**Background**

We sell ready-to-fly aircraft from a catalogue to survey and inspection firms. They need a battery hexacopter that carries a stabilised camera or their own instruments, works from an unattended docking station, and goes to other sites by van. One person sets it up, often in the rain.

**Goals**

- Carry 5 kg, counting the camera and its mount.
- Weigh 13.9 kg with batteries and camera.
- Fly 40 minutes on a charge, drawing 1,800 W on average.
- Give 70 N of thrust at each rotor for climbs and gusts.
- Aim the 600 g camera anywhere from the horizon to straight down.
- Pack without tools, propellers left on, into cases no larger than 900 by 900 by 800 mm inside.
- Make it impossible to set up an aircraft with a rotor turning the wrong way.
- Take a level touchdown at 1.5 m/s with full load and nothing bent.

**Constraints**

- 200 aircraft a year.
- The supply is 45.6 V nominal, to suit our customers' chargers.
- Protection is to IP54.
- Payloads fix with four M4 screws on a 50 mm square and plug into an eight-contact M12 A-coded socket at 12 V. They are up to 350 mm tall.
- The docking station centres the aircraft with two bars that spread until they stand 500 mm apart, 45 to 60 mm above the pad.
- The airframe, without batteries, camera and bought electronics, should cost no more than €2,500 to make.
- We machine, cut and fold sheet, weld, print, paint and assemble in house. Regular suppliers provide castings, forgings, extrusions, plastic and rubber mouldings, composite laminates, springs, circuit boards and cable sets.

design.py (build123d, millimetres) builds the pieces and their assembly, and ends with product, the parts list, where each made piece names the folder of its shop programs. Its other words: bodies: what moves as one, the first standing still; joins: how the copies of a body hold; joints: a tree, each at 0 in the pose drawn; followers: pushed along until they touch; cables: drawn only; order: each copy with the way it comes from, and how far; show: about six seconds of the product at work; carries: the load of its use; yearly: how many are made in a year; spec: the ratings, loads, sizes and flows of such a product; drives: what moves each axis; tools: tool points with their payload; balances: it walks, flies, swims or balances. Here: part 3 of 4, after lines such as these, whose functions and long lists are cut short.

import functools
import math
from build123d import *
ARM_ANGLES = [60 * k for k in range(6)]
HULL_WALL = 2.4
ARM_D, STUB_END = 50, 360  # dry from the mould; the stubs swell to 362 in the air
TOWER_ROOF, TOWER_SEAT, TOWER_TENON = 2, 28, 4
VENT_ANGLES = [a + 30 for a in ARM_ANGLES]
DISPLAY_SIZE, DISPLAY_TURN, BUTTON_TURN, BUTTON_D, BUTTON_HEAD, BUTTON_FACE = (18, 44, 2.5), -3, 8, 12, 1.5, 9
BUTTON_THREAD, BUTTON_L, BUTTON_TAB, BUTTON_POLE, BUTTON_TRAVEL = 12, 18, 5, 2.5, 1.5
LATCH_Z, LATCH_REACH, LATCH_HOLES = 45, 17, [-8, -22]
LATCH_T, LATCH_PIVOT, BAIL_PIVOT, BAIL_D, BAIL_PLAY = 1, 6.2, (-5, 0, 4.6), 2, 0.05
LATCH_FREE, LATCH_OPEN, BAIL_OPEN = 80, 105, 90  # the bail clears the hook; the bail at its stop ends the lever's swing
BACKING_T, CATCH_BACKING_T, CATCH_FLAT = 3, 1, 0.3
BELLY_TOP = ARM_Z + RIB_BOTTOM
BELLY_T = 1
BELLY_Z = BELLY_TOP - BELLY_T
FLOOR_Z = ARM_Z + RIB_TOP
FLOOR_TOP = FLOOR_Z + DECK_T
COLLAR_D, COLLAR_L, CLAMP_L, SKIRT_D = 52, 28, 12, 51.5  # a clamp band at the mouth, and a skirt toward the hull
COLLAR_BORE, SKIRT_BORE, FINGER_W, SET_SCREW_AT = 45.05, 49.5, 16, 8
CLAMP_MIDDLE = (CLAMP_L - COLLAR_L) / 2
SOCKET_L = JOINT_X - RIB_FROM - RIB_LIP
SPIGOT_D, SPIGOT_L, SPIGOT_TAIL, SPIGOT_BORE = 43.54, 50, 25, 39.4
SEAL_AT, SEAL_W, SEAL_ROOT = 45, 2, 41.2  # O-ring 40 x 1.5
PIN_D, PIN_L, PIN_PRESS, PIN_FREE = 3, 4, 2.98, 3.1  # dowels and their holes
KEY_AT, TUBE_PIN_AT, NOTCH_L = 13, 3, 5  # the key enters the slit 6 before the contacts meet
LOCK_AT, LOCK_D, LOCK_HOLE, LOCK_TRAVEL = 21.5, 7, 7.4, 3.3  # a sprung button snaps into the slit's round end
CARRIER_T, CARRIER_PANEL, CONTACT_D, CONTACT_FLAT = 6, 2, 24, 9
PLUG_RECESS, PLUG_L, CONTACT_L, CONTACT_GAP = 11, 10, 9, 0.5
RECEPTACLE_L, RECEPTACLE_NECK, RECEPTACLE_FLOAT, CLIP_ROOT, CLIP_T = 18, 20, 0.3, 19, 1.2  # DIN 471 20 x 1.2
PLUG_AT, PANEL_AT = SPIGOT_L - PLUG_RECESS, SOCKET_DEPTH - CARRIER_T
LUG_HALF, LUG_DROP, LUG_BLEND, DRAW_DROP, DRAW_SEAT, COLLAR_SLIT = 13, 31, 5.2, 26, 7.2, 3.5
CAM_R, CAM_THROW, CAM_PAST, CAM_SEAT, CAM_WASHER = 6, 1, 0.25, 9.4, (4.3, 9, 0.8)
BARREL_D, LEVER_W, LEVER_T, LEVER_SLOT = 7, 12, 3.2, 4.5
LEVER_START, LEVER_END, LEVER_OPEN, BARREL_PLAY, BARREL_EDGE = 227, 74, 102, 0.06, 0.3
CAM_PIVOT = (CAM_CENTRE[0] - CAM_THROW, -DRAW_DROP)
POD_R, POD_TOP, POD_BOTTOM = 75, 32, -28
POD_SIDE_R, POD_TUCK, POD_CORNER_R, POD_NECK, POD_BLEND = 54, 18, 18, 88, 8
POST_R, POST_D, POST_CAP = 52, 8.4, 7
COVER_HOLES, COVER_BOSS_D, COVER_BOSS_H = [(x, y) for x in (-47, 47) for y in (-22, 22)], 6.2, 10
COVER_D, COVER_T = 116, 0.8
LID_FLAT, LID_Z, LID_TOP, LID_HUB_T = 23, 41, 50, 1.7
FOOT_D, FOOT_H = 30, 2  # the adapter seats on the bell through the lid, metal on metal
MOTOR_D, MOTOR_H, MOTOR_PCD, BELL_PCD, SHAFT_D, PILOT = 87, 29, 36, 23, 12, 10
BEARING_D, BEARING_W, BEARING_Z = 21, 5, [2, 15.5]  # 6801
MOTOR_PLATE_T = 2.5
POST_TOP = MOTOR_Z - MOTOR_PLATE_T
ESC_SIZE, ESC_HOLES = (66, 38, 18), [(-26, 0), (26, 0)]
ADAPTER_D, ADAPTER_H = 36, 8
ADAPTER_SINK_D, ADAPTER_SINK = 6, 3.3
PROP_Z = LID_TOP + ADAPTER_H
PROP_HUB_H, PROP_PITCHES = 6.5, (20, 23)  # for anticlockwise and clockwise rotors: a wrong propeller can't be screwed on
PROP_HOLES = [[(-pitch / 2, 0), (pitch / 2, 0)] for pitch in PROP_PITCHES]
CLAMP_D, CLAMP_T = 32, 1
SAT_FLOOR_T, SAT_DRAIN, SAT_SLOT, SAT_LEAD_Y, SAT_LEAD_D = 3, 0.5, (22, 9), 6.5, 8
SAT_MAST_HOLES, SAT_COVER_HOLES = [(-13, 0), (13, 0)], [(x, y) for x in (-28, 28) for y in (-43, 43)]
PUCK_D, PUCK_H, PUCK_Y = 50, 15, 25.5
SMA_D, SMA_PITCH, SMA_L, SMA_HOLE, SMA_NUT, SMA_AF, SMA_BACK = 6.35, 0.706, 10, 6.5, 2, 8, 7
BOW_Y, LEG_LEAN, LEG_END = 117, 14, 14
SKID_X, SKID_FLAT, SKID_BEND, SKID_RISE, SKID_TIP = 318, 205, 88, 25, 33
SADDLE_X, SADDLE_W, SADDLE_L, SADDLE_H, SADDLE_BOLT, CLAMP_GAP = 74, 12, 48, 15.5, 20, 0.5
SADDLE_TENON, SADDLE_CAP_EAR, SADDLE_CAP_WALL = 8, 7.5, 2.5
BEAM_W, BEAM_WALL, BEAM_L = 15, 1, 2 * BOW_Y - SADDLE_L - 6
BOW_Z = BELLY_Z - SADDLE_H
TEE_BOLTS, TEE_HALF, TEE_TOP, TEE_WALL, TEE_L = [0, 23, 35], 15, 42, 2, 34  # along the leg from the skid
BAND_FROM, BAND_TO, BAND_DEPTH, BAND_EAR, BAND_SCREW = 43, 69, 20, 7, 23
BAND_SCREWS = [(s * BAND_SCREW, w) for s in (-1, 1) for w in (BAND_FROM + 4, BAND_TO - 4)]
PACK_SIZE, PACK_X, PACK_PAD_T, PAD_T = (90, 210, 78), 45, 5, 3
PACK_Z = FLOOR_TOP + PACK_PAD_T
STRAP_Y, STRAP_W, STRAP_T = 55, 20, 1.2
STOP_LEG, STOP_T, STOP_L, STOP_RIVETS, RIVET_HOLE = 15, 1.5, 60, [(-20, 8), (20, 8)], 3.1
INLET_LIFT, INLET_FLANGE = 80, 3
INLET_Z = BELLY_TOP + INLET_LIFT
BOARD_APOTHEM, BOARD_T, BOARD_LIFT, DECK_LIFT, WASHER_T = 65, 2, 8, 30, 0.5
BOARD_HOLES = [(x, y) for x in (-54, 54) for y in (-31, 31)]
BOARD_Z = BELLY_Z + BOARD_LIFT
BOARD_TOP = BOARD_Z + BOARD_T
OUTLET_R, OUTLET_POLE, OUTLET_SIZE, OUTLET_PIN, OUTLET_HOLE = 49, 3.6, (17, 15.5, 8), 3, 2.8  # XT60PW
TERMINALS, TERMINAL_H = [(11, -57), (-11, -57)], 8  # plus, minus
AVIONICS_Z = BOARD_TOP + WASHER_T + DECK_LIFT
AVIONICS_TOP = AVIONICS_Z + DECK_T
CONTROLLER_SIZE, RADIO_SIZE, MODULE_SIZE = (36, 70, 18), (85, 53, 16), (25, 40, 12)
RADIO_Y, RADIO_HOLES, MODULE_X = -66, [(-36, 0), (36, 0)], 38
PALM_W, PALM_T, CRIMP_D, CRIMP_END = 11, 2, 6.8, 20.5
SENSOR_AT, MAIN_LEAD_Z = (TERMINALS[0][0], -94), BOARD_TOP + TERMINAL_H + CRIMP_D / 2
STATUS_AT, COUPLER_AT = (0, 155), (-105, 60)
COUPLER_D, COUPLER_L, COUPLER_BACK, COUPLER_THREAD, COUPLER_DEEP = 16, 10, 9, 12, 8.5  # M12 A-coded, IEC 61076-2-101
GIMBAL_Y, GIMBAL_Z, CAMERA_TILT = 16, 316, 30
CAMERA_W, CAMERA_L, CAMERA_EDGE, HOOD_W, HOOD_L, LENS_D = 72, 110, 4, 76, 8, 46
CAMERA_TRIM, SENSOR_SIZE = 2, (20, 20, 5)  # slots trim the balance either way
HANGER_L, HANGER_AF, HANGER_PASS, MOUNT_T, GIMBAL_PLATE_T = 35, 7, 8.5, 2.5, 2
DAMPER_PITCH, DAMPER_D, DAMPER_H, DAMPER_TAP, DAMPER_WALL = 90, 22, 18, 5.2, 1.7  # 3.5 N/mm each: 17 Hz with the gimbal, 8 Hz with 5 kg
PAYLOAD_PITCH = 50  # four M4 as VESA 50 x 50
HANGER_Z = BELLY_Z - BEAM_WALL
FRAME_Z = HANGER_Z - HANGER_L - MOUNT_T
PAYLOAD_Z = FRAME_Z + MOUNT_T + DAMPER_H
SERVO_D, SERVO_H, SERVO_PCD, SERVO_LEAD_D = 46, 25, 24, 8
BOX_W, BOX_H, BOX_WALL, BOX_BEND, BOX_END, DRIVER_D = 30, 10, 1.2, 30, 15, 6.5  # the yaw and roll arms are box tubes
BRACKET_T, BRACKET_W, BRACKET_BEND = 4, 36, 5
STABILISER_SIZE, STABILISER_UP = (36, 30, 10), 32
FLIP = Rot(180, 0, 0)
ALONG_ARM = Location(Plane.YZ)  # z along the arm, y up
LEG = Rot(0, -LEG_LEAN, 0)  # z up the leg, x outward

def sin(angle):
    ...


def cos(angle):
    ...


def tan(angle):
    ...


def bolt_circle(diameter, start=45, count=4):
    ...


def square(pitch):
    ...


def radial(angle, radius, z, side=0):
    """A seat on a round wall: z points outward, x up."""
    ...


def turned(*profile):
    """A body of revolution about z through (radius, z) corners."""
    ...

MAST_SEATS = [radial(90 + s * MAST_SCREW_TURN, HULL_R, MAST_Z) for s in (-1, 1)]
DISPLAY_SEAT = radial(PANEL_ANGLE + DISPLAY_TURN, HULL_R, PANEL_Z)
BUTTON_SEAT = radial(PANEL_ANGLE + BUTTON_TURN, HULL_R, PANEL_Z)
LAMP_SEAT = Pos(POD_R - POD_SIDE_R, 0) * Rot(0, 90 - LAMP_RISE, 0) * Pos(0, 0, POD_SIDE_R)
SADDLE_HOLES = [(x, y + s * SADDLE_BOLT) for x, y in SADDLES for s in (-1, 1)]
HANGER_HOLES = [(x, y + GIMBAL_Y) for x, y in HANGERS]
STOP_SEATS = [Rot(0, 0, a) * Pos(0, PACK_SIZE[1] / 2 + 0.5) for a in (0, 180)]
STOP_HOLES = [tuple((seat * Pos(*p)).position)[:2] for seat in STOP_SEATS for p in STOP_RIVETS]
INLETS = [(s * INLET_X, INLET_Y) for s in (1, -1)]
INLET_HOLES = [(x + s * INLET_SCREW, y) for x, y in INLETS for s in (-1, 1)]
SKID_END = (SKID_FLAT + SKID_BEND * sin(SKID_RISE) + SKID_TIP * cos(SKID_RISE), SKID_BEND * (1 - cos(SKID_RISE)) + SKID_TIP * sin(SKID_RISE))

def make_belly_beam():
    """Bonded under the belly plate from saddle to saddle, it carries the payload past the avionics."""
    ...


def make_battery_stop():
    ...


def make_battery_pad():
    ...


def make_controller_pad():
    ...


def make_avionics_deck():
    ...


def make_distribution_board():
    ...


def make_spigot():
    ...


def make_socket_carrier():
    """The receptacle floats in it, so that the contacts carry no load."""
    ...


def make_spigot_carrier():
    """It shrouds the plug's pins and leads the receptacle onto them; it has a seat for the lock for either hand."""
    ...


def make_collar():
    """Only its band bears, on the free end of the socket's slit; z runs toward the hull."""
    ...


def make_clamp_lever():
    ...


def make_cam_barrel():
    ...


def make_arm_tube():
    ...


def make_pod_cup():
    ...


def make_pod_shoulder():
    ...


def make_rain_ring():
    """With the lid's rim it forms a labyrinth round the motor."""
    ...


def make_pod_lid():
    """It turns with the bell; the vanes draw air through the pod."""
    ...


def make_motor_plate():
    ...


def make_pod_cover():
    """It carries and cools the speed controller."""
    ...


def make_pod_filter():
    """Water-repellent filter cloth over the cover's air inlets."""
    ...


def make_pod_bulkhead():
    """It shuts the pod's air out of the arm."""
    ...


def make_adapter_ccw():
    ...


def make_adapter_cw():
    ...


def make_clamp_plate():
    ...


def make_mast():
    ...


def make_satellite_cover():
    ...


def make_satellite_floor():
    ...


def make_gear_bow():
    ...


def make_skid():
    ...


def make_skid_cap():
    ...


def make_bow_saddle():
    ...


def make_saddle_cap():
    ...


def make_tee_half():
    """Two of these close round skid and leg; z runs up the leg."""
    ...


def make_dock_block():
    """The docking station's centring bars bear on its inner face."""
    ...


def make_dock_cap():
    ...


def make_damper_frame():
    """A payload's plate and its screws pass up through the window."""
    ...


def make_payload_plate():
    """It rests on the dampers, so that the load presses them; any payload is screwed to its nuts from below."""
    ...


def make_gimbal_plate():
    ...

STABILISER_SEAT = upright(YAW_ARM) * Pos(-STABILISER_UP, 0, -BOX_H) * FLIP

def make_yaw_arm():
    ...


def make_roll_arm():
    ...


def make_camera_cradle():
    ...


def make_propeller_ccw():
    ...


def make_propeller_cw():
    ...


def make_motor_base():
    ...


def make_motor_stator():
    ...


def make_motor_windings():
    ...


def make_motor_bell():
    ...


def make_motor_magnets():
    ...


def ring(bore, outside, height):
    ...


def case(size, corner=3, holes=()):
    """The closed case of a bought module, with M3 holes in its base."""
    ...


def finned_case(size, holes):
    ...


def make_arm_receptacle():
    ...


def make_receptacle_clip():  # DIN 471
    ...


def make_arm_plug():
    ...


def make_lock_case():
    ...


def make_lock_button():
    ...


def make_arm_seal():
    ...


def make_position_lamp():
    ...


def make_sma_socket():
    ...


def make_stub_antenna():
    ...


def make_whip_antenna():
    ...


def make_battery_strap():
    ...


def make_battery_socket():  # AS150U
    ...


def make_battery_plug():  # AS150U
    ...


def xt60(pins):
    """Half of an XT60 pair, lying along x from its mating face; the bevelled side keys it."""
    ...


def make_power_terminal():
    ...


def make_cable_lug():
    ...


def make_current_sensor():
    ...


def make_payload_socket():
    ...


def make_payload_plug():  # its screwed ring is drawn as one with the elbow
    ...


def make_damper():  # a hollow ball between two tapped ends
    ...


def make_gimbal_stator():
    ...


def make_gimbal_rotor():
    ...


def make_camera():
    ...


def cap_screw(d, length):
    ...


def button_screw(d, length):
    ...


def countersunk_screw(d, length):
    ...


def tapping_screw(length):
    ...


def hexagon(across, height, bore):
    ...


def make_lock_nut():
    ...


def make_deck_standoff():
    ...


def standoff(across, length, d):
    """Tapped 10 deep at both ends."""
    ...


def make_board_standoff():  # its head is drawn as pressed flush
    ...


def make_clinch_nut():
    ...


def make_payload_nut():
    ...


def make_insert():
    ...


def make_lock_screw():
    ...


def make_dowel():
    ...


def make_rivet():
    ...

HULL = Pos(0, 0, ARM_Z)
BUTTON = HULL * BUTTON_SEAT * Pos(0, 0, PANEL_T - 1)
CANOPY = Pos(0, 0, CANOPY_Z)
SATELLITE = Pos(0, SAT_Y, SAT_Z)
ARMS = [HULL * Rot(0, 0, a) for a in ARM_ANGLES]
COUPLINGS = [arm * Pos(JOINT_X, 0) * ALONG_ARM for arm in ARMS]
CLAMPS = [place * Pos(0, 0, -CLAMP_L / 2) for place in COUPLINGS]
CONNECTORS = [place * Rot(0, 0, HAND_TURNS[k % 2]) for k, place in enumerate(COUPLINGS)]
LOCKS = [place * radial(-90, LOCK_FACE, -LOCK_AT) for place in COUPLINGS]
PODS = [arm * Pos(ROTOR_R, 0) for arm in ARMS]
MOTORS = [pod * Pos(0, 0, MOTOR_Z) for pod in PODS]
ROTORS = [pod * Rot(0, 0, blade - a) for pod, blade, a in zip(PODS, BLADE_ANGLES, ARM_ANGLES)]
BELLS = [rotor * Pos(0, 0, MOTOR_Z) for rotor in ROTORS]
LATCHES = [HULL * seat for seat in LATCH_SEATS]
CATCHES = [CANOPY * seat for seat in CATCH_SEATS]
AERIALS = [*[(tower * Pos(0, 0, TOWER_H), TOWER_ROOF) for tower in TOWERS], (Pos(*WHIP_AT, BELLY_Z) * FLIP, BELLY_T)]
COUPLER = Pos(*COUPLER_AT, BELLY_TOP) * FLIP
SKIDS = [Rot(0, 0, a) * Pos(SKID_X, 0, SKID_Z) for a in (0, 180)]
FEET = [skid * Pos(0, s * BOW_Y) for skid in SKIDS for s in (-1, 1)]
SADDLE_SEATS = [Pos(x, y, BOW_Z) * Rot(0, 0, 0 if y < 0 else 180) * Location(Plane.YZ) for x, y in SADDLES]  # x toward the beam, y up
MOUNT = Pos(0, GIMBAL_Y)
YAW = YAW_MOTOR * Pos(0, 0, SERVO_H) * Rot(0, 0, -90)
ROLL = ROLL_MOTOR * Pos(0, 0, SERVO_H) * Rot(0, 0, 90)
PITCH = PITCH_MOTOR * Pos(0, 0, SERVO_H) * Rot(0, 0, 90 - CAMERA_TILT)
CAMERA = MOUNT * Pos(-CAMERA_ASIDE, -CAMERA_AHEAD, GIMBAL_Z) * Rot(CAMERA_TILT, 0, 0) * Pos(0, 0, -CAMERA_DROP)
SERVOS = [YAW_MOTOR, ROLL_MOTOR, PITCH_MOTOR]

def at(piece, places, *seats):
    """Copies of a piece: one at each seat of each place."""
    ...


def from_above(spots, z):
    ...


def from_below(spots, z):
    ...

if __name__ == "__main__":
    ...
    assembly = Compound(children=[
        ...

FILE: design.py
        *at(make_socket_carrier(), CONNECTORS, Pos(0, 0, -PANEL_AT) * Rot(0, 180, 0)),  # Socket carrier
        *at(make_arm_receptacle(), CONNECTORS, Pos(0, 0, -PLUG_AT - CONTACT_GAP)),  # Arm receptacle
        *at(make_receptacle_clip(), CONNECTORS, Pos(0, 0, -PANEL_AT - CARRIER_PANEL - CLIP_T - 0.05)),  # Receptacle clip
        *at(make_collar(), COUPLINGS, Pos(0, 0, -COLLAR_L / 2) * Rot(0, 180, 0)),  # Collar
        *at(make_dowel(), CLAMPS, radial(90, COLLAR_D / 2 - PIN_L - 0.1, 0)),  # Collar pin
        *at(make_clamp_lever(), CLAMPS),  # Clamp lever
        *at(make_cam_barrel(), CLAMPS, Pos(*CAM_PIVOT)),  # Cam barrel
        *at(ring(*CAM_WASHER), CLAMPS, radial(180, LUG_HALF, 0, DRAW_DROP)),  # Cam washer
        *at(cap_screw(4, 35), CLAMPS, Pos(LUG_HALF, -DRAW_DROP) * Rot(0, 90, 0)),  # Draw screw
        *at(make_lock_screw(), CLAMPS, Pos(SET_SCREW_AT, -DRAW_DROP - 5) * Rot(90, 0, 0)),  # Lock screw
        *at(make_spigot(), COUPLINGS),  # Spigot
        *at(make_dowel(), COUPLINGS, radial(-90, SPIGOT_BORE / 2, -KEY_AT)),  # Key pin
        *at(make_dowel(), COUPLINGS, radial(-90, ARM_D / 2 - PIN_L, TUBE_PIN_AT)),  # Tube pin
        *at(make_lock_case(), LOCKS),  # Lock case
        *at(make_lock_button(), LOCKS),  # Lock button
        *at(make_arm_seal(), COUPLINGS, Pos(0, 0, -SEAL_AT)),  # Arm seal
        *at(make_spigot_carrier(), CONNECTORS, Pos(0, 0, -SPIGOT_L)),  # Spigot carrier
        *at(make_arm_plug(), CONNECTORS, Pos(0, 0, -PLUG_AT)),  # Arm plug
        *at(make_arm_tube(), COUPLINGS),  # Arm tube
        *at(make_pod_cup(), PODS),  # Pod cup
        *at(make_pod_shoulder(), PODS),  # Pod shoulder
        *at(make_pod_bulkhead(), PODS, Pos(-POD_NECK, 0) * ALONG_ARM),  # Pod bulkhead
        *at(make_insert(), PODS, *from_above(bolt_circle(2 * POST_R), POST_TOP)),  # Pod insert
        *at(make_position_lamp(), PODS, LAMP_SEAT),  # Position lamp
        *at(make_rain_ring(), PODS, Pos(0, 0, POD_TOP)),  # Rain ring
        *at(make_pod_cover(), PODS, Pos(0, 0, POD_BOTTOM - COVER_T)),  # Pod cover
        *at(make_pod_filter(), PODS, Pos(0, 0, POD_BOTTOM)),  # Pod filter
        *at(tapping_screw(9.5), PODS, *from_below(COVER_HOLES, POD_BOTTOM - COVER_T)),  # Cover screw
        *at(finned_case(ESC_SIZE, ESC_HOLES), PODS, Pos(0, 0, POD_BOTTOM)),  # Speed controller
        *at(button_screw(3, 6), PODS, *from_below(ESC_HOLES, POD_BOTTOM - COVER_T)),  # Controller screw
        *at(make_motor_plate(), MOTORS, Pos(0, 0, -MOTOR_PLATE_T)),  # Motor plate
        *at(cap_screw(3, 8), MOTORS, *from_above(bolt_circle(2 * POST_R), 0)),  # Plate screw
        *at(cap_screw(4, 10), MOTORS, *from_below(bolt_circle(MOTOR_PCD), -MOTOR_PLATE_T)),  # Motor screw
        *at(make_motor_base(), MOTORS),  # Motor base
        *at(make_motor_stator(), MOTORS),  # Motor stator
        *at(make_motor_windings(), MOTORS),  # Motor windings
        *at(ring(SHAFT_D, BEARING_D, BEARING_W), MOTORS, *[Pos(0, 0, z) for z in BEARING_Z]),  # Motor bearing
        *at(make_motor_bell(), BELLS),  # Motor bell
        *at(make_motor_magnets(), BELLS),  # Motor magnets
        *at(ring(SHAFT_D - 1.04, SHAFT_D + 3, 1), BELLS, Pos(0, 0, 0.95)),  # Motor clip
        *at(make_pod_lid(), ROTORS),  # Pod lid
        *at(make_adapter_ccw(), ROTORS[0::2], Pos(0, 0, LID_TOP)),  # Adapter CCW
        *at(make_adapter_cw(), ROTORS[1::2], Pos(0, 0, LID_TOP)),  # Adapter CW
        *at(cap_screw(3, 12), ROTORS, *from_above(bolt_circle(BELL_PCD), PROP_Z - ADAPTER_SINK)),  # Adapter screw
        *at(make_propeller_ccw(), ROTORS[0::2], Pos(0, 0, PROP_Z)),  # Propeller CCW
        *at(make_propeller_cw(), ROTORS[1::2], Pos(0, 0, PROP_Z)),  # Propeller CW
        *at(make_clamp_plate(), ROTORS, Pos(0, 0, PROP_Z + PROP_HUB_H)),  # Clamp plate
        *at(cap_screw(4, 14), [rotor * Pos(*p) for rotor, holes in zip(ROTORS, 3 * PROP_HOLES) for p in holes], Pos(0, 0, PROP_Z + PROP_HUB_H + CLAMP_T)),  # Propeller screw
        HULL * make_mast(),  # Mast-1
        *at(tapping_screw(13), [HULL * seat for seat in MAST_SEATS], Pos(0, 0, -HULL_WALL) * FLIP),  # Mast screw
        SATELLITE * make_satellite_floor(),  # Satellite floor-1
        *at(tapping_screw(13), [SATELLITE], *from_above(SAT_MAST_HOLES, SAT_FLOOR_T), *from_below(SAT_COVER_HOLES, 0)),  # Satellite screw

        *at(turned((0, 0), (PUCK_D / 2, 0), (PUCK_D / 2, PUCK_H - 4), (PUCK_D / 2 - 5, PUCK_H), (0, PUCK_H)), [SATELLITE], *[Pos(0, s * PUCK_Y, SAT_FLOOR_T) for s in (-1, 1)]),  # Satellite receiver
        SATELLITE * make_satellite_cover(),  # Satellite cover-1
        *at(make_sma_socket(), [seat * Pos(0, 0, -wall) for seat, wall in AERIALS]),  # Antenna socket
        *at(hexagon(SMA_AF, SMA_NUT, SMA_D), [seat for seat, _ in AERIALS]),  # Antenna nut
        *at(make_stub_antenna(), [seat for seat, _ in AERIALS[:2]]),  # Stub antenna
        AERIALS[2][0] * make_whip_antenna(),  # Whip antenna-1
        *at(make_clinch_nut(), from_above(SADDLE_HOLES, BELLY_TOP)),  # Clinch nut
        *at(make_belly_beam(), [Pos(s * SADDLE_X, 0, BELLY_Z - BEAM_W / 2) for s in (-1, 1)]),  # Belly beam
        *at(make_bow_saddle(), SADDLE_SEATS),  # Bow saddle
        *at(make_saddle_cap(), SADDLE_SEATS, FLIP),  # Saddle cap
        *at(cap_screw(4, 30), from_below(SADDLE_HOLES, BOW_Z - SADDLE_CAP_EAR)),  # Saddle screw
        *at(make_gear_bow(), [Pos(0, s * BOW_Y, BOW_Z) for s in (-1, 1)]),  # Gear bow
        *at(make_skid(), SKIDS, Rot(0, 0, 90)),  # Skid
        *at(make_skid_cap(), SKIDS, *[Rot(0, 0, a) * Pos(0, *SKID_END) * Rot(SKID_RISE - 90, 0, 0) for a in (0, 180)]),  # Skid cap
        *at(make_tee_half(), FEET, LEG, LEG * Rot(0, 0, 180)),  # Tee half
        *at(cap_screw(3, 35), FEET, *[LEG * radial(0, TEE_HALF, w) for w in TEE_BOLTS]),  # Tee screw
        *at(make_lock_nut(), FEET, *[LEG * radial(180, TEE_HALF, w) for w in TEE_BOLTS]),  # Tee nut
        *at(make_dock_block(), FEET, LEG),  # Dock block
        *at(make_dock_cap(), FEET, LEG),  # Dock cap
        *at(tapping_screw(16), FEET, *[LEG * radial(0, BAND_EAR, w, y) for y, w in BAND_SCREWS]),  # Dock screw
        *at(make_board_standoff(), from_above(BOARD_HOLES, BELLY_Z)),  # Board standoff
        Pos(0, 0, BOARD_Z) * make_distribution_board(),  # Distribution board-1
        *at(xt60(pins=False), [Rot(0, 0, a) for a in ARM_ANGLES], Pos(OUTLET_R + OUTLET_SIZE[0], 0, BOARD_TOP)),  # Outlet
        *at(xt60(pins=True), [Rot(0, 0, a) for a in ARM_ANGLES], Pos(OUTLET_R + OUTLET_SIZE[0], 0, BOARD_TOP)),  # Outlet plug
        *at(make_power_terminal(), from_above(TERMINALS, BOARD_TOP)),  # Power terminal
        *at(make_cable_lug(), from_above(TERMINALS, BOARD_TOP + TERMINAL_H)),  # Cable lug
        *at(button_screw(5, 8), from_above(TERMINALS, BOARD_TOP + TERMINAL_H + PALM_T)),  # Terminal screw
        Pos(*SENSOR_AT, BELLY_TOP) * make_current_sensor(),  # Current sensor-1
        COUPLER * make_payload_socket(),  # Payload socket-1
        COUPLER * Pos(0, 0, BELLY_T) * hexagon(19, 3, COUPLER_D),  # Socket nut-1
        COUPLER * Pos(0, 0, COUPLER_L) * make_payload_plug(),  # Payload plug-1
        Pos(*STATUS_AT, BELLY_Z) * FLIP * case((26, 26, 9), 5),  # Status lamp-1
        *at(ring(3.2, 7, WASHER_T), from_above(BOARD_HOLES, BOARD_TOP)),  # Board washer
        *at(make_deck_standoff(), from_above(BOARD_HOLES, BOARD_TOP + WASHER_T)),  # Deck standoff
        Pos(0, 0, AVIONICS_Z) * make_avionics_deck(),  # Avionics deck-1
        *at(button_screw(3, 6), from_above(BOARD_HOLES, AVIONICS_TOP)),  # Deck screw
        Pos(0, 0, AVIONICS_TOP) * make_controller_pad(),  # Controller pad-1
        Pos(0, 0, AVIONICS_TOP + PAD_T) * case(CONTROLLER_SIZE),  # Flight controller-1
        Pos(0, RADIO_Y, AVIONICS_TOP) * finned_case(RADIO_SIZE, RADIO_HOLES),  # Video radio-1
        *at(button_screw(3, 6), [Pos(0, RADIO_Y)], *from_below(RADIO_HOLES, AVIONICS_Z)),  # Radio screw
        Pos(MODULE_X, 0, AVIONICS_TOP) * case(MODULE_SIZE),  # Telemetry radio-1
        Pos(-MODULE_X, 0, AVIONICS_TOP) * case(MODULE_SIZE),  # Signal hub-1
        *at(make_battery_stop(), [Pos(0, 0, FLOOR_TOP)], *STOP_SEATS),  # Battery stop
        *at(make_rivet(), from_above(STOP_HOLES, FLOOR_TOP + STOP_T)),  # Stop rivet
        *at(make_battery_pad(), [Pos(0, s * STRAP_Y, FLOOR_TOP) for s in (-1, 1)]),  # Battery pad
        *at(case(PACK_SIZE, 6), [Pos(s * PACK_X, 0, PACK_Z) for s in (1, -1)]),  # Battery pack
        *at(make_battery_strap(), [Pos(0, s * STRAP_Y, FLOOR_Z) for s in (-1, 1)]),  # Battery strap
        *at(standoff(5.5, INLET_LIFT, 3), from_above(INLET_HOLES, BELLY_TOP)),  # Inlet standoff
        *at(make_battery_socket(), from_above(INLETS, INLET_Z)),  # Battery socket
        *at(button_screw(3, 8), from_below(INLET_HOLES, BELLY_Z) + from_above(INLET_HOLES, INLET_Z + INLET_FLANGE)),  # Inlet screw
        *at(make_battery_plug(), from_above(INLETS, INLET_Z + 10)),  # Battery plug
        *at(standoff(HANGER_AF, HANGER_L, 4), from_below(HANGER_HOLES, HANGER_Z)),  # Hanger
        *at(button_screw(4, 10), from_above(HANGER_HOLES, BELLY_TOP) + from_below(HANGER_HOLES, FRAME_Z)),  # Hanger screw
        MOUNT * Pos(0, 0, FRAME_Z) * make_damper_frame(),  # Damper frame-1
        *at(make_damper(), [MOUNT], *from_above(square(DAMPER_PITCH), FRAME_Z + MOUNT_T)),  # Damper
        *at(button_screw(4, 6), [MOUNT], *from_above(square(DAMPER_PITCH), PAYLOAD_Z + MOUNT_T), *from_below(square(DAMPER_PITCH), FRAME_Z)),  # Damper screw
        MOUNT * Pos(0, 0, PAYLOAD_Z) * make_payload_plate(),  # Payload plate-1
        *at(make_payload_nut(), [MOUNT], *from_above(square(PAYLOAD_PITCH), PAYLOAD_Z + MOUNT_T)),  # Payload nut
        MOUNT * Pos(0, 0, PAYLOAD_Z - GIMBAL_PLATE_T) * make_gimbal_plate(),  # Gimbal plate-1
        *at(cap_screw(4, 8), [MOUNT], *from_below(square(PAYLOAD_PITCH), PAYLOAD_Z - GIMBAL_PLATE_T)),  # Payload screw
        *at(make_gimbal_stator(), SERVOS),  # Gimbal stator
        *at(make_gimbal_rotor(), SERVOS[:2] + [PITCH * Pos(0, 0, -SERVO_H)]),  # Gimbal rotor
        YAW * make_yaw_arm(),  # Yaw arm-1
        YAW * STABILISER_SEAT * case(STABILISER_SIZE),  # Gimbal controller-1
        ROLL * make_roll_arm(),  # Roll arm-1
        PITCH * make_camera_cradle(),  # Camera cradle-1
        CAMERA * make_camera(),  # Camera-1
        CAMERA * radial(90, CAMERA_L / 2, 0) * case(SENSOR_SIZE),  # Camera sensor-1
        *at(button_screw(3, 6), [servo * Pos(0, 0, -t) for servo, t in zip(SERVOS, (GIMBAL_PLATE_T, BOX_WALL, BOX_WALL))], *from_below(bolt_circle(SERVO_PCD), 0)),  # Stator screw
        *at(button_screw(3, 6), [YAW, ROLL], *from_above(bolt_circle(SERVO_PCD), BOX_WALL)),  # Rotor screw
        *at(countersunk_screw(3, 8), [PITCH], *from_above(bolt_circle(SERVO_PCD), BRACKET_T)),  # Cradle screw
        *at(button_screw(3, 8), [CAMERA], *from_above(bolt_circle(SERVO_PCD), CAMERA_W / 2 + BRACKET_T)),  # Camera screw
    ])


# ---------------------------------------------------------------- product

X, Y, Z = (1, 0, 0), (0, 1, 0), (0, 0, 1)
NX, NY, NZ = (-1, 0, 0), (0, -1, 0), (0, 0, -1)
SIX, THREE = range(1, 7), range(1, 4)
RED, WHITE, BLACK = "#b8241a paint", "white paint", "black paint"
ALUMINIUM, ANODISED = "aluminium 6061-T6", "black anodised"


def point(place, *xyz):
    return [round(v, 3) for v in (place * Pos(*xyz)).position]


def way(place, direction):
    return [round(v, 6) for v in (place * Pos(*direction)).position - place.position]


def names(piece, count=1, lot=1):
    """The lot-th set of count copies."""
    return [f"{piece}-{(lot - 1) * count + k + 1}" for k in range(count)]


def each(k, *pieces):
    return [f"{piece}-{k}" for piece in pieces]


def put(copies, direction=None, travel=40, place=Pos()):
    step = {"put": [copies] if isinstance(copies, str) else copies}
    return {**step, "from": way(place, direction), "travel": travel} if direction else step


def tapped(d, spots, z0, z1, pitch=None, male=False):
    return [{"male": male, "d": d, "pitch": pitch or {3: 0.5, 4: 0.7, 5: 0.8}[d], "from": [x, y, z0], "to": [x, y, z1]} for x, y in spots]


def made(material, finish, **more):
    return {"material": material, "finish": finish, **more}


def unit(name, material, finish, grams, **more):
    return {"bought": name, "material": material, "finish": finish, "grams": grams, **more}


def lead(body, d, colour, *corners):
    """A cable through corners, each rounded to a little over three diameters."""
    corners = [Vector(c) for c in corners]
    runs = [(b - a).normalized() for a, b in zip(corners, corners[1:])]
    through = [(corners[0], runs[0])]
    for corner, before, after in zip(corners[1:], runs, runs[1:]):
        back = 3.3 * d * tan(before.get_angle(after) / 2)
        through += [(corner - before * back, before), (corner + after * back, after)] * (back > 0.05)
    through.append((corners[-1], runs[-1]))
    return {"d": d, "finish": f"{colour} rubber", "through": [[body, [round(v, 2) for v in p], [round(v, 4) for v in w]] for p, w in through]}


CENTRE = [(0, 0)]
MOTOR = "brushless outrunner motor 8110, 85 KV, 36 slots 42 poles, coated windings and sealed bearings, 52 V 25 A"
SERVO = "gimbal motor 4108 with magnetic encoder, driver and slip ring, 12 V 6 W"
SWITCH = "panel push button 12 mm, momentary, two poles, flush, 2 A"
LOCK = "sprung lock button 7 mm in a 9 x 12 case, stainless steel, 8 N"
LATCH = "toggle latch 50 x 18, wire bail, stainless steel, 300 N"
MADE = {
    "Hull": made("PA6", RED), "Canopy": made("PC", RED), "Vent cover": made("ASA", "white plastic"), "Display bezel": made("PA12", BLACK), "Rim gasket": made("foam", "white foam"),
    "Latch backing": made("stainless steel 304", "stainless steel", threads=tapped(3, [(x, 0) for x in LATCH_HOLES], BACKING_T, 0)),
    "Catch backing": made("stainless steel 304", "stainless steel"), "Antenna tower": made("PA12", RED), "Stub seal": made("rubber EPDM", "white rubber"),
    "Belly plate": made(ALUMINIUM, ANODISED), "Battery floor": made(ALUMINIUM, ANODISED), "Avionics deck": made(ALUMINIUM, ANODISED), "Belly beam": made("aluminium 6063-T6", ANODISED),
    "Root rib": made("PA6-GF30", "black plastic"), "Battery stop": made("aluminium 6063-T6", ANODISED), "Battery pad": made("foam", "black foam"), "Controller pad": made("foam", "black foam"),
    "Distribution board": made("FR4", "green"),
    "Socket": made(ALUMINIUM, "grey anodised"), "Spigot": made(ALUMINIUM, "grey anodised"), "Socket carrier": made("PA12", "grey plastic"), "Spigot carrier": made("PA12", "grey plastic"),
    "Collar": made(ALUMINIUM, WHITE, threads=[{"male": False, "d": 3, "pitch": 0.5, "from": [-SET_SCREW_AT, -LUG_DROP, CLAMP_MIDDLE], "to": [-SET_SCREW_AT, -DRAW_DROP, CLAMP_MIDDLE]}]),
    "Clamp lever": made("aluminium 7075-T6", WHITE),
    "Cam barrel": made("stainless steel 303", "stainless steel", threads=[{"male": False, "d": 4, "pitch": 0.7, "from": [BARREL_D / 2, 0, 0], "to": [-BARREL_D / 2, 0, 0]}]),
    "Arm tube": made(ALUMINIUM, RED), "Pod cup": made("PA6-GF30", RED), "Pod shoulder": made("PA6-GF30", RED), "Pod lid": made("PC-ABS", RED),
    "Rain ring": made("ASA", "black plastic"), "Pod cover": made(ALUMINIUM, RED), "Pod filter": made("fabric", "black fabric"), "Pod bulkhead": made("foam", "black foam"),
    "Motor plate": made(ALUMINIUM, ANODISED), **{f"Adapter {hand}": made(ALUMINIUM, ANODISED, threads=tapped(4, holes, ADAPTER_H, -FOOT_H)) for hand, holes in zip(("CCW", "CW"), PROP_HOLES)}, "Clamp plate": made(ALUMINIUM, ANODISED),
    "Mast": made("PA12", WHITE), "Satellite floor": made("PA12", RED), "Satellite cover": made("PA12", RED),
    "Gear bow": made("aluminium 7075-T6", ANODISED), "Skid": made(ALUMINIUM, ANODISED), "Skid cap": made("PA12", BLACK),
    "Bow saddle": made(ALUMINIUM, ANODISED), "Saddle cap": made(ALUMINIUM, ANODISED),
    "Tee half": made("PA6-GF30", "black plastic"), "Dock block": made("PA6-GF30", "dark grey plastic"), "Dock cap": made("PA12", "dark grey paint"),
    **{name: made(ALUMINIUM, ANODISED) for name in ("Damper frame", "Payload plate", "Gimbal plate", "Yaw arm", "Roll arm")}, "Camera cradle": made("aluminium 5052-H32", ANODISED)}
# Metal threads without a lock nut are set with medium thread locker, which also seals those that pass the hull. None goes on the canopy, which it would craze.
# Each draw screw is tightened to 1.2 N m with the lever shut on its arm, whatever play the fits leave, and locked.
STANDARD = {
    "ISO7380 M3x6": ["Controller screw", "Deck screw", "Radio screw", "Floor screw", "Stator screw", "Rotor screw"], "ISO7380 M3x8": ["Latch screw", "Catch screw", "Camera screw", "Inlet screw"],
    "ISO7380 M4x6": ["Damper screw"], "ISO7380 M4x10": ["Hanger screw"], "ISO7380 M5x8": ["Terminal screw"],
    "ISO4762 M3x8": ["Plate screw"], "ISO4762 M3x12": ["Adapter screw"], "ISO4762 M3x35": ["Tee screw"], "ISO4762 M4x8": ["Payload screw"], "ISO4762 M4x10": ["Motor screw"],
    "ISO4762 M4x14": ["Propeller screw"], "ISO4762 M4x30": ["Saddle screw"], "ISO4762 M4x35": ["Draw screw"], "ISO10642 M3x8": ["Cradle screw"], "ISO4026 M3x3": ["Lock screw"],
    "ISO10511 M3": ["Tee nut", "Catch nut"], "CLINCH M4": ["Payload nut"], "ISO2338 3x4": ["Key pin", "Tube pin", "Collar pin"],
    "TAPPING 2.9x9.5": ["Cover screw", "Belly screw"], "TAPPING 2.9x13": ["Mast screw", "Satellite screw"], "TAPPING 2.9x16": ["Dock screw"],
    "ISO7089 M3": ["Board washer"], "ISO7089 M4": ["Cam washer"], "INSERT M3x5": ["Pod insert", "Rib insert"], "RIVET 3x2.7": ["Stop rivet"], "ORING 40x1.5": ["Arm seal"]}
UNITS = {
    "Motor base": unit(MOTOR, "aluminium", ANODISED, 48, threads=tapped(4, bolt_circle(MOTOR_PCD), 0, 8.5)), "Motor stator": unit(MOTOR, "silicon steel", "dark grey steel", 72),
    "Motor windings": unit(MOTOR, "copper", "copper", 52), "Motor bearing": unit(MOTOR, "steel", "steel", 6), "Motor clip": unit(MOTOR, "steel", "blackened steel", 0.6),
    "Motor bell": unit(MOTOR, "aluminium and steel", ANODISED, 68, threads=tapped(3, bolt_circle(BELL_PCD), MOTOR_H, MOTOR_H - 6.5)), "Motor magnets": unit(MOTOR, "neodymium", "nickel", 27),
    "Speed controller": unit("sensorless brushless speed controller, 52 V 60 A, sealed", "aluminium", ANODISED, 74, threads=tapped(3, ESC_HOLES, 0, 6)),
    "Propeller CCW": unit("carbon propeller 29 x 9.5 inch, anticlockwise, screw holes 20 apart", "carbon fibre", "#17181a plastic", 100),
    "Propeller CW": unit("carbon propeller 29 x 9.5 inch, clockwise, screw holes 23 apart", "carbon fibre", "#17181a plastic", 100),
    "Position lamp": unit("LED indicator 6 mm, 5 V 0.1 W, smoked lens", "plastic", "black plastic", 1),
    "Arm receptacle": unit("floating blind-mate receptacle, 2 power and 3 signal contacts, 60 V 60 A", "PA6 and gilded brass", "black plastic", 9),
    "Arm plug": unit("blind-mate plug, 2 power and 3 signal contacts, 60 V 60 A", "PA6 and gilded brass", "black plastic", 8),
    "Receptacle clip": unit("external circlip DIN 471 for a 20 mm neck", "spring steel", "blackened steel", 1.3, flexible=True),
    "Lock case": unit(LOCK, "stainless steel", "stainless steel", 1.8), "Lock button": unit(LOCK, "stainless steel", "stainless steel", 1.4),
    "Belly seal": unit("double-sided acrylic foam tape 8 x 2, laid in a ring", "acrylic adhesive", "grey rubber", 13),
    "Vent membrane": unit("self-adhesive vent 31 x 11, water-repellent acrylic membrane on nylon, IP67", "nylon", "white plastic", 0.1),
    "Latch base": unit(LATCH, "stainless steel", "stainless steel", 3.5), "Latch lever": unit(LATCH, "stainless steel", "stainless steel", 5), "Latch bail": unit(LATCH, "stainless steel", "stainless steel", 1.6),
    "Latch catch": unit("catch plate for toggle latch 50, 20 wide, stainless steel, 400 N", "stainless steel", "stainless steel", 2),
    "Edge trim": unit("U edge trim 7 x 6 for 1 mm sheet, joined to a ring", "rubber EPDM", "white rubber", 38),
    "Charge display": unit("battery charge display 44 x 18, 5 V 0.1 W", "glass", "#20262e plastic", 6),
    "Button body": unit(SWITCH, "stainless steel 304", "blackened steel", 5, threads=tapped(BUTTON_D, CENTRE, 0, -BUTTON_THREAD, 0.75, True)),
    "Power button": unit(SWITCH, "stainless steel 304", "blackened steel", 0.8),
    "Button nut": unit("panel nut M12 x 0.75", "brass", "nickel", 1.1, threads=tapped(BUTTON_D, CENTRE, 0, 3, 0.75)),
    "Satellite receiver": unit("GNSS receiver with compass, 50 mm, 5 V 0.5 W", "plastic", "white plastic", 30),
    "Antenna socket": unit("SMA bulkhead socket 1/4-36, 50 ohm", "brass", "gold", 3, threads=tapped(SMA_D, CENTRE, SMA_L, 0, SMA_PITCH, True)),
    "Antenna nut": unit("SMA nut 1/4-36", "brass", "gold", 0.5, threads=tapped(SMA_D, CENTRE, 0, SMA_NUT, SMA_PITCH)),
    "Stub antenna": unit("helical antenna 32 x 48, 1.4 GHz, SMA", "plastic", "#2b2e36 plastic", 22, threads=tapped(SMA_D, CENTRE, SMA_NUT + 0.3, SMA_L - TOWER_ROOF + 1, SMA_PITCH)),
    "Whip antenna": unit("whip antenna 288 mm, 900 MHz, SMA", "plastic", "black plastic", 30, threads=tapped(SMA_D, CENTRE, SMA_NUT + 0.3, SMA_L - BELLY_T + 1, SMA_PITCH)),
    "Outlet": unit("XT60PW board socket, right angle, 60 A", "PA6 and gilded brass", "yellow plastic", 4), "Outlet plug": unit("XT60 cable plug, 60 A", "PA6 and gilded brass", "yellow plastic", 4),
    "Power terminal": unit("board power terminal M5, 16 pins, 180 A", "brass", "tin", 6, threads=tapped(5, CENTRE, TERMINAL_H, 0.8)),
    "Cable lug": unit("bare ring terminal 10 mm2, M5", "copper", "tin", 3.6),
    "Current sensor": unit("Hall current sensor 200 A, 13 mm window, 5 V", "plastic", "blue plastic", 18),
    "Payload socket": unit("sealed panel socket M12, A-coded, 8 contacts, 30 V, 2 A each", "brass and PA6", "nickel", 15,
                           threads=tapped(COUPLER_D, CENTRE, COUPLER_L, 0, 1.5, True) + tapped(COUPLER_THREAD, CENTRE, COUPLER_L, COUPLER_L - COUPLER_DEEP - 0.5, 1)),
    "Socket nut": unit("panel nut M16 x 1.5", "brass", "nickel", 2.8, threads=tapped(COUPLER_D, CENTRE, 0, 3, 1.5)),
    "Payload plug": unit("moulded cable plug M12 A, 8 pins, angled, 30 V, 2 A", "TPU and brass", "black plastic", 14, threads=tapped(COUPLER_THREAD, CENTRE, 0, -COUPLER_DEEP, 1, True)),
    "Clinch nut": unit("self-clinching blind nut M4, steel", "zinc steel", "zinc steel", 2.2, threads=tapped(4, CENTRE, -0.9, 7)),
    "Board standoff": unit("blind clinch standoff M3 x 8, 5.4 barrel, head pressed flush", "zinc steel", "zinc steel", 1.2, threads=tapped(3, CENTRE, BOARD_LIFT, BOARD_LIFT - 4)),
    "Status lamp": unit("LED status module 26 x 26, 5 V 1 W", "PC", "white plastic", 12),
    "Deck standoff": unit("hexagon standoff M3 x 30, male-female, aluminium", "aluminium", ANODISED, 2, threads=tapped(3, CENTRE, 0, -6, male=True) + tapped(3, CENTRE, DECK_LIFT, DECK_LIFT - 6)),
    "Hanger": unit("hexagon standoff M4 x 35, female-female, aluminium", "aluminium", ANODISED, 3.3, threads=tapped(4, CENTRE, 0, 10) + tapped(4, CENTRE, HANGER_L, HANGER_L - 10)),
    "Inlet standoff": unit("hexagon standoff M3 x 80, female-female, aluminium", "aluminium", ANODISED, 5.3, threads=tapped(3, CENTRE, 0, 10) + tapped(3, CENTRE, INLET_LIFT, INLET_LIFT - 10)),
    "Flight controller": unit("flight controller with two inertial units, barometer and two supply inputs, 5 V 3 W", "aluminium", "grey anodised", 55),
    "Video radio": unit("video and data radio 1.4 GHz, two antennas, 12 V 8 W", "aluminium", ANODISED, 95, threads=tapped(3, RADIO_HOLES, 0, 6)),
    "Telemetry radio": unit("telemetry and control radio 900 MHz, 5 V 1 W", "plastic", "black plastic", 18), "Signal hub": unit("CAN signal hub, 6 isolated ports, 5 V", "plastic", "black plastic", 14),
    "Battery pack": unit("lithium battery pack 6S 22.8 V 30 Ah, with management board, wake input, protection switch rated for two in series, fuse and thermistor", "lithium cells in a plastic case", "dark grey plastic", 3000),
    "Battery strap": unit("hook-and-loop battery strap 20 x 600", "fabric", "black fabric", 12),
    "Battery socket": unit("AS150U anti-spark panel socket, 150 A", "PA6 and gilded brass", "yellow plastic", 18), "Battery plug": unit("AS150U anti-spark plug, 150 A", "PA6 and gilded brass", "black plastic", 17),
    "Damper": unit("hollow silicone damper ball 22 x 18, M4 at both ends, 3.5 N/mm, 27 N, ends meet after 7.6 mm", "silicone", "black rubber", 6, threads=tapped(4, CENTRE, 0, DAMPER_TAP) + tapped(4, CENTRE, DAMPER_H, DAMPER_H - DAMPER_TAP)),
    "Gimbal stator": unit(SERVO, "aluminium and copper", ANODISED, 70, threads=tapped(3, bolt_circle(SERVO_PCD), 0, 7)),
    "Gimbal rotor": unit(SERVO, "aluminium and steel", ANODISED, 45, threads=tapped(3, bolt_circle(SERVO_PCD), SERVO_H, SERVO_H - 6)),
    "Gimbal controller": unit("gimbal controller for three axes, CAN, sealed, 12 V 1 W", "plastic", "black plastic", 15),
    "Camera sensor": unit("inertial sensor for a gimbal controller, sealed, 5 V 0.1 W", "plastic", "black plastic", 3),
    "Camera": unit("zoom block camera 30x, 12 V 5 W", "aluminium", ANODISED, 600, threads=tapped(3, bolt_circle(SERVO_PCD), CAMERA_W / 2, CAMERA_W / 2 - 6))}


def stator_parts(k):
    return each(k, "Motor base", "Motor stator", "Motor windings") + names("Motor bearing", 2, k)


def bell_parts(k):
    return each(k, "Motor bell", "Motor magnets", "Motor clip")


def handed(piece, k):
    return f"{piece} {'CCW' if k % 2 else 'CW'}-{(k + 1) // 2}"


BODIES = {
    "hull": ["Hull-1"],
    "button": ["Power button-1"],
    "canopy": ["Canopy-1", "Edge trim-1", *names("Latch catch", 3), *names("Catch backing", 3), *names("Catch screw", 6), *names("Catch nut", 6)],
    **{f"latch {k}": [f"Latch lever-{k}"] for k in THREE}, **{f"bail {k}": [f"Latch bail-{k}"] for k in THREE},
    **{f"lever {k}": [f"Clamp lever-{k}"] for k in SIX}, **{f"lock {k}": [f"Lock button-{k}"] for k in SIX},
    **{f"arm {k}": [*each(k, "Spigot", "Key pin", "Tube pin", "Lock case", "Arm seal", "Spigot carrier", "Arm plug", "Arm tube", "Pod cup", "Pod shoulder", "Pod bulkhead", "Pod filter",
                          "Position lamp", "Rain ring", "Pod cover", "Speed controller", "Motor plate"),
                    *stator_parts(k), *names("Controller screw", 2, k), *[n for piece in ("Pod insert", "Cover screw", "Plate screw", "Motor screw") for n in names(piece, 4, k)]] for k in SIX},
    **{f"rotor {k}": [*bell_parts(k), *each(k, "Pod lid", "Clamp plate"), handed("Adapter", k), handed("Propeller", k), *names("Adapter screw", 4, k), *names("Propeller screw", 2, k)] for k in SIX},
    "yaw": ["Gimbal rotor-1", "Yaw arm-1", "Gimbal controller-1", "Gimbal stator-2", *names("Rotor screw", 4, 1), *names("Stator screw", 4, 2)],
    "roll": ["Gimbal rotor-2", "Roll arm-1", "Gimbal stator-3", *names("Rotor screw", 4, 2), *names("Stator screw", 4, 3)],
    "camera": ["Gimbal rotor-3", "Camera cradle-1", "Camera-1", "Camera sensor-1", *names("Cradle screw", 4), *names("Camera screw", 4)]}

JOINS = [
    *[[copy, "Hull-1", "glue"] for copy in ("Belly seal-1", "Display bezel-1", "Rim gasket-1", "Mast-1", *names("Antenna tower", 2), *names("Latch backing", 3),
                                            *names("Vent membrane", 6), *names("Vent cover", 6), *names("Stub seal", 6))],
    *[[copy, "Belly plate-1", "glue"] for copy in ("Belly seal-1", *names("Root rib", 6), *names("Belly beam", 2))], ["Satellite floor-1", "Mast-1", "glue"],
    *[[saddle, f"Belly beam-{k % 2 + 1}", "glue"] for k, saddle in enumerate(names("Bow saddle", 4))],
    # A socket's carrier is bonded against a master spigot of its hand, so that any arm of that hand fits
    *[[f"{a}-{k}", f"{b}-{k}", how] for k in SIX for a, b, how in (
        ("Socket", "Root rib", "glue"), ("Socket carrier", "Socket", "glue"), ("Collar pin", "Collar", "press"), ("Collar", "Socket", "clamp"),
        ("Key pin", "Spigot", "press"), ("Tube pin", "Spigot", "press"), ("Lock case", "Spigot", "glue"), ("Lock case", "Spigot carrier", "glue"),
        ("Spigot carrier", "Spigot", "glue"), ("Arm plug", "Spigot carrier", "glue"), ("Spigot", "Arm tube", "glue"),
        ("Pod cup", "Arm tube", "glue"), ("Pod shoulder", "Arm tube", "glue"), ("Pod shoulder", "Pod cup", "glue"), ("Pod bulkhead", "Pod cup", "glue"), ("Pod bulkhead", "Pod shoulder", "glue"),
        ("Pod filter", "Pod cover", "glue"), ("Position lamp", "Pod shoulder", "glue"), ("Rain ring", "Pod shoulder", "glue"))],
    *[[f"Pod lid-{k}", handed("Adapter", k), "glue"] for k in SIX],
    *[[insert, f"{piece}-{k}", "press"] for k in SIX for piece, inserts in (("Pod cup", "Pod insert"), ("Root rib", "Rib insert")) for insert in names(inserts, 4, k)],  # knurled and melted in
    # Clinched: the sheet flows into a groove
    *[[copy, "Belly plate-1", "press"] for copy in names("Clinch nut", 8) + names("Board standoff", 4)], *[[nut, "Payload plate-1", "press"] for nut in names("Payload nut", 4)],
    *[[copy, "Distribution board-1", "solder"] for copy in names("Outlet", 6) + names("Power terminal", 2)],
    *[[cap, f"Skid-{k}", "glue"] for k in (1, 2) for cap in names("Skid cap", 2, k)],
    # Plugs hold by their sprung contacts and pull out by hand
    *[[f"Battery plug-{k}", f"Battery socket-{k}", "press"] for k in (1, 2)], *[[f"Outlet plug-{k}", f"Outlet-{k}", "press"] for k in SIX],
    *[[f"Battery strap-{j}", f"Battery pack-{k}", "tie"] for j in (1, 2) for k in (1, 2)],  # hook and loop, opened to change the packs
    *[[copy, seat, "glue"] for seat, copies in {
        "Canopy-1": ["Edge trim-1"], "Display bezel-1": ["Charge display-1"], "Satellite floor-1": names("Satellite receiver", 2), "Belly plate-1": ["Current sensor-1", "Status lamp-1"],
        "Avionics deck-1": ["Controller pad-1", "Telemetry radio-1", "Signal hub-1"], "Controller pad-1": ["Flight controller-1"], "Battery floor-1": names("Battery pad", 2),
        "Yaw arm-1": ["Gimbal controller-1"], "Camera-1": ["Camera sensor-1"]}.items() for copy in copies]]


def joint(name, kind, on, moves, place, axis=Z, **more):
    return {"name": name, "type": kind, "on": on, "moves": moves, "at": point(place, 0, 0, 0), "axis": way(place, axis), **more}


GIMBAL_AXES = ["gimbal yaw", "gimbal roll", "gimbal pitch"]
JOINTS = [
    *[joint(f"lever {k}", "hinge", "hull", f"lever {k}", clamp * Pos(*CAM_PIVOT), range=[0, LEVER_OPEN], holds_by=each(k, "Clamp lever", "Cam washer")) for k, clamp in zip(SIX, CLAMPS)],
    *[joint(f"coupling {k}", "slide", "hull", f"arm {k}", place, range=[0, SPIGOT_L + 10], comes_out=True, after={f"lever {k}": LEVER_OPEN, f"lock {k}": LOCK_TRAVEL},
            holds_by=each(k, "Socket", "Spigot")) for k, place in zip(SIX, COUPLINGS)],
    *[joint(f"lock {k}", "slide", f"arm {k}", f"lock {k}", lock, NZ, range=[0, LOCK_TRAVEL], holds_by="hand") for k, lock in zip(SIX, LOCKS)],  # springs out by itself
    *[joint(f"rotor {k}", "hinge", f"arm {k}", f"rotor {k}", motor, Z if k % 2 else NZ) for k, motor in zip(SIX, MOTORS)],
    *[joint(f"latch {k}", "hinge", "hull", f"latch {k}", latch * Pos(0, 0, LATCH_PIVOT), Y, range=[0, LATCH_OPEN], holds_by=each(k, "Latch bail", "Latch catch")) for k, latch in zip(THREE, LATCHES)],
    *[joint(f"bail {k}", "hinge", f"latch {k}", f"bail {k}", latch * Pos(*BAIL_PIVOT), NY, range=[0, BAIL_OPEN], holds_by="hand") for k, latch in zip(THREE, LATCHES)],
    # The latches hold the canopy shut; unlatched, it is lifted off by hand
    joint("canopy", "slide", "hull", "canopy", CANOPY, range=[0, 100], comes_out=True, holds_by="hand", after={f"{part} {k}": turn for k in THREE for part, turn in (("latch", LATCH_FREE), ("bail", BAIL_OPEN))}),
    joint("power", "slide", "hull", "button", BUTTON * Pos(0, 0, BUTTON_HEAD), NZ, range=[0, BUTTON_TRAVEL], holds_by="hand"),  # springs back by itself
    joint("gimbal yaw", "hinge", "hull", "yaw", YAW, range=[-170, 170]),
    joint("gimbal roll", "hinge", "yaw", "roll", ROLL, range=[-85, 85]),
    # Pitch runs from straight down to straight up
    joint("gimbal pitch", "hinge", "roll", "camera", PITCH, range=[CAMERA_TILT - 90, CAMERA_TILT + 90])]


def arm_steps(k):
    arm = ARMS[k - 1]
    return [
        {"group": f"spigot {k}", "steps": [
            put(f"Spigot-{k}"), put(each(k, "Key pin", "Tube pin"), NZ), put(f"Spigot carrier-{k}", NX, 40, arm), put(each(k, "Lock case", "Lock button"), NZ),
            put(f"Arm plug-{k}", NX, 30, arm), put(f"Arm seal-{k}", NX, 30, arm)]},
        {"group": f"motor {k}", "steps": [put(stator_parts(k) + bell_parts(k)), put(f"Motor plate-{k}", NZ), put(names("Motor screw", 4, k), NZ)]},
        {"group": f"cover {k}", "steps": [put(f"Pod cover-{k}"), put(f"Pod filter-{k}", Z), put(f"Speed controller-{k}", Z), put(names("Controller screw", 2, k), NZ)]},
        {"group": f"lid {k}", "steps": [put(f"Pod lid-{k}"), put(handed("Adapter", k), Z)]},
        {"group": f"arm {k}", "steps": [
            put(f"Pod cup-{k}"), put(names("Pod insert", 4, k), Z), put(f"Pod bulkhead-{k}", Z), put(f"Pod shoulder-{k}", Z),
            put(f"Arm tube-{k}", NX, 50, arm), put(f"@spigot {k}", NX, 50, arm), put(f"Position lamp-{k}", Z, 20, arm * LAMP_SEAT),
            put(f"@motor {k}", Z, 60), put(names("Plate screw", 4, k), Z, 60), put(f"@cover {k}", NZ), put(names("Cover screw", 4, k), NZ),
            put(f"Rain ring-{k}", Z), put(f"@lid {k}", Z), put(names("Adapter screw", 4, k), Z)]}]


def socket_steps(k):
    """The clamp is set on its own arm at the bench; then the socket is bonded into its rib."""
    arm = ARMS[k - 1]
    return [
        {"group": f"receptacle {k}", "steps": [put(f"Socket carrier-{k}"), put(f"Arm receptacle-{k}", X, 30, arm), put(f"Receptacle clip-{k}", NX, 20, arm)]},
        {"group": f"lever {k}", "steps": [put(f"Clamp lever-{k}"), put(f"Cam barrel-{k}", X, 20, arm)]},
        {"group": f"socket {k}", "steps": [
            put(f"Socket-{k}"), put(f"@receptacle {k}", X, 80, arm), put(f"Stub seal-{k}", X, 50, arm), put(f"Collar-{k}", X, 50, arm), put(f"Collar pin-{k}", Z, 20),
            put(f"Cam washer-{k}", NY, 20, arm), put(f"@lever {k}", X, 40, arm), put(f"Draw screw-{k}", Y, 50, arm)]},
        {"group": f"coupled {k}", "steps": [
            put(f"@arm {k}"), {**put(f"@socket {k}", NX, 80, arm), "aside": {f"Lock button-{k}": [0, 0, LOCK_TRAVEL]}}, put(f"Lock screw-{k}", NZ, 20)]},
        put(f"@coupled {k}", X, SOCKET_L, arm)]

def foot_steps(k):
    leg = FEET[k - 1] * LEG
    outer, inner = names("Tee half", 2, k)
    return [put(outer, X, 40, leg), put(inner, NX, 40, leg), put(names("Tee screw", 3, k), X, 50, leg), put(names("Tee nut", 3, k), NX, 20, leg),
            put(f"Dock block-{k}", NX, 40, leg), put(f"Dock cap-{k}", X, 40, leg), put(names("Dock screw", 4, k), X, 30, leg)]


ORDER = [
    put("Belly plate-1"), put(names("Clinch nut", 8), Z), put(names("Board standoff", 4), NZ),
    *[{"group": f"rib {k}", "steps": [put(f"Root rib-{k}"), put(names("Rib insert", 4, k), Z)]} for k in SIX],
    *[put(f"@rib {k}", Z) for k in SIX], put(names("Belly screw", 24), NZ),
    *[step for k in (1, 2) for step in (
        {"group": f"beam {k}", "steps": [put(f"Belly beam-{k}"), put(f"Bow saddle-{k}", NY), put(f"Bow saddle-{k + 2}", Y)]}, put(f"@beam {k}", NZ))],
    put(names("Hanger", 4), NZ), put(names("Hanger screw", 4), Z), put(names("Inlet standoff", 4), Z), put(names("Inlet screw", 4), NZ),
    put("Antenna socket-3", Z, 100), put("Antenna nut-3", NZ), put("Payload socket-1", Z), put("Socket nut-1", NZ), put("Status lamp-1", NZ),
    {"group": "mast", "steps": [put("Mast-1"), put("Satellite floor-1", Z), put(names("Satellite screw", 2), Z), put(names("Satellite receiver", 2), Z), put("Satellite cover-1", Z), put(names("Satellite screw", 6)[2:], NZ)]},
    {"group": "hull", "steps": [
        put("Hull-1"),
        *[put(copy, X, 20, Rot(0, 0, a)) for k, a in zip(SIX, VENT_ANGLES) for copy in each(k, "Vent membrane", "Vent cover")],
        # A latch comes riveted together and is screwed on with its lever open
        *[step for k, latch in zip(THREE, LATCHES) for step in (
            put(f"Latch backing-{k}", NZ, 40, latch), put(f"Latch base-{k}", Z, 20, latch), put(names("Latch screw", 2, k), Z, 20, latch), put(each(k, "Latch lever", "Latch bail"), Z, 20, latch))],
        put("Display bezel-1", Z, 20, DISPLAY_SEAT), put("Charge display-1", Z, 20, DISPLAY_SEAT), put(["Button body-1", "Power button-1"], Z, 30, BUTTON_SEAT), put("Button nut-1", NZ, 40, BUTTON_SEAT),
        put("@mast", Y), *[put(f"Mast screw-{k}", NZ, 40, seat) for k, seat in enumerate(MAST_SEATS, 1)], put("Rim gasket-1", Z, 30)]},
    put("Belly seal-1", Z, 100), put("@hull", Z, 120),
    *[step for k in SIX for step in arm_steps(k) + socket_steps(k)],
    *[step for k in (1, 2) for step in (
        {"group": f"tower {k}", "steps": [put(f"Antenna tower-{k}"), put(f"Antenna socket-{k}", NZ, 60), put(f"Antenna nut-{k}", Z)]}, put(f"@tower {k}", Z))],
    {"group": "board", "steps": [put("Distribution board-1"), put(names("Outlet", 6) + names("Power terminal", 2), Z)]},
    put("@board", Z, 130), put(names("Board washer", 4), Z, 130), put(names("Deck standoff", 4), Z, 130),
    # The finished battery harness goes in as one, with the sensor slipped over a lug; nothing is wired to the floor
    put("Current sensor-1", Z, 130), put(names("Cable lug", 2), Z, 130), put(names("Terminal screw", 2), Z, 130),
    put(names("Battery socket", 2), Z, 80), put(names("Inlet screw", 4, 2), Z, 80),
    *[{"put": [f"Outlet plug-{k}"], "path": [way(arm, (12, 0, 0)), [0, 0, 130]]} for k, arm in zip(SIX, ARMS)],
    {"group": "avionics", "steps": [put("Avionics deck-1"), put(["Controller pad-1", "Video radio-1", "Telemetry radio-1", "Signal hub-1"], Z), put(names("Radio screw", 2), NZ), put("Flight controller-1", Z)]},
    put("@avionics", Z, 100), put(names("Deck screw", 4), Z, 100),
    {"group": "floor", "steps": [
        put("Battery floor-1"), put(names("Battery stop", 2) + names("Battery pad", 2), Z), put(names("Stop rivet", 4), Z), {"put": names("Battery strap", 2), "in_place": "threaded"}]},
    put("@floor", Z, 60), put(names("Floor screw", 24), Z, 90),
    {"group": "gear", "steps": [
        put(names("Skid", 2)), *[put(cap, (0, s * cos(SKID_RISE), sin(SKID_RISE)), 20, skid) for k, skid in enumerate(SKIDS, 1) for cap, s in zip(names("Skid cap", 2, k), (1, -1))],
        put(names("Gear bow", 2), Z), *[step for k in range(1, 5) for step in foot_steps(k)]]},
    put("@gear", NZ, 60), put(names("Saddle cap", 4), NZ), put(names("Saddle screw", 8), NZ, 50),
    {"group": "mount", "steps": [
        put("Payload plate-1"), put(names("Payload nut", 4), Z), put(names("Damper", 4), NZ), put(names("Damper screw", 4), Z), put("Damper frame-1", NZ), put(names("Damper screw", 4, 2), NZ)]},
    put("@mount", NZ, 60), put(names("Hanger screw", 4, 2), NZ, 20),
    {"group": "gimbal", "steps": [
        put(each(3, "Gimbal stator", "Gimbal rotor")), put("Camera cradle-1", Z, 20, PITCH), put(names("Cradle screw", 4), Z, 70, PITCH),
        put("Camera-1", Z, 80, PITCH), put(names("Camera screw", 4), Z, 20, CAMERA), put("Camera sensor-1", Y, 20, CAMERA),
        {"group": "roll", "steps": [put(each(2, "Gimbal stator", "Gimbal rotor")), put("Roll arm-1", Z, 20, ROLL), put(names("Rotor screw", 4, 2), Z, 20, ROLL)]},
        put("@roll", X), put(names("Stator screw", 4, 3), X)]},
    {"group": "yaw", "steps": [
        put(each(1, "Gimbal stator", "Gimbal rotor")), put("Gimbal plate-1", Z), put(names("Stator screw", 4), Z), put("Yaw arm-1", NZ), put(names("Rotor screw", 4), NZ), put("Gimbal controller-1", Y)]},
    put("@yaw", NZ, 60), put(names("Payload screw", 4), NZ), put("@gimbal", NY, 60), put(names("Stator screw", 4, 2), Y), put("Payload plug-1", NZ, 20),
    *[step for k in SIX for step in (put(handed("Propeller", k), Z), put(f"Clamp plate-{k}", Z), put(names("Propeller screw", 2, k), Z))],
    put(names("Stub antenna", 2), Z), put("Whip antenna-1", NZ), put("Battery pack-1", Z, 100), put("Battery pack-2", Z, 100), put(names("Battery plug", 2), Z, 80),
    {"group": "canopy", "steps": [put("Canopy-1"), put("Edge trim-1", NZ), *[step for k, catch in zip(THREE, CATCHES) for step in (
        put(f"Latch catch-{k}", Z, 20, catch), put(f"Catch backing-{k}", NZ, 20, catch), put(names("Catch screw", 2, k), Z, 20, catch), put(names("Catch nut", 2, k), NZ, 20, catch))]]},
    {**put("@canopy", Z, 100), "aside": {f"Latch bail-{k}": way(latch, (0, 0, 15)) for k, latch in zip(THREE, LATCHES)}}]


# Supply rails
#   44.4 to 52.2 V, 40 A hovering, 150 A peak: two packs in series > anti-spark plugs > 8 AWG through the current sensor > distribution board
#       > six XT60 outlets > 14 AWG pair through socket, arm contacts and arm > 60 A speed controller > three phase leads > motor, 25 A peak
#   12 V, 3 A, from fuse F1 and the board's first converter: through F5, 2 A, the video radio; through F4, 2 A, payload socket and slip rings, the gimbal controller, its motors and camera
#   5 V, 3 A, from fuse F2 and its second converter: flight controller, and from its ports both satellite receivers, telemetry radio, status lamp, current sensor and hub
#   5 V, 1.1 A, from fuse F3 and a 100 V converter: the flight controller's second input, which takes over if the first fails, and sheds the status lamp
#   Standby, from each pack's own cells ahead of its switch: wake input > the plug's signal contacts > one pole of the power button
# The board's JST XA headers have 2 pins for 12 V, 3 for the first 5 V rail and 4 for the second, so no lead fits another rail.
# A press closes both packs' switches; a long press opens them, which cuts every drive. Each switch is rated 80 V, so either can break the whole string.
# Signals: flight controller > each speed controller, which feeds its position lamp; hub < both packs, charge display;
#   hub > CAN through the payload socket > gimbal controller < inertial sensor on the camera; gimbal controller > each gimbal motor's driver and encoder.
# The rotors are sensorless and brake electrically, but coast above 54 V; a suppressor on the board clamps what is left.
# Signal and low-voltage leads have several cores, and are drawn as one without their small plugs
CONTROLLER_TOP = AVIONICS_TOP + PAD_T + CONTROLLER_SIZE[2]
PORT_Y, PORT_Z, LOOM_Z = CONTROLLER_SIZE[1] / 2, AVIONICS_TOP + 8, FLOOR_Z - 8
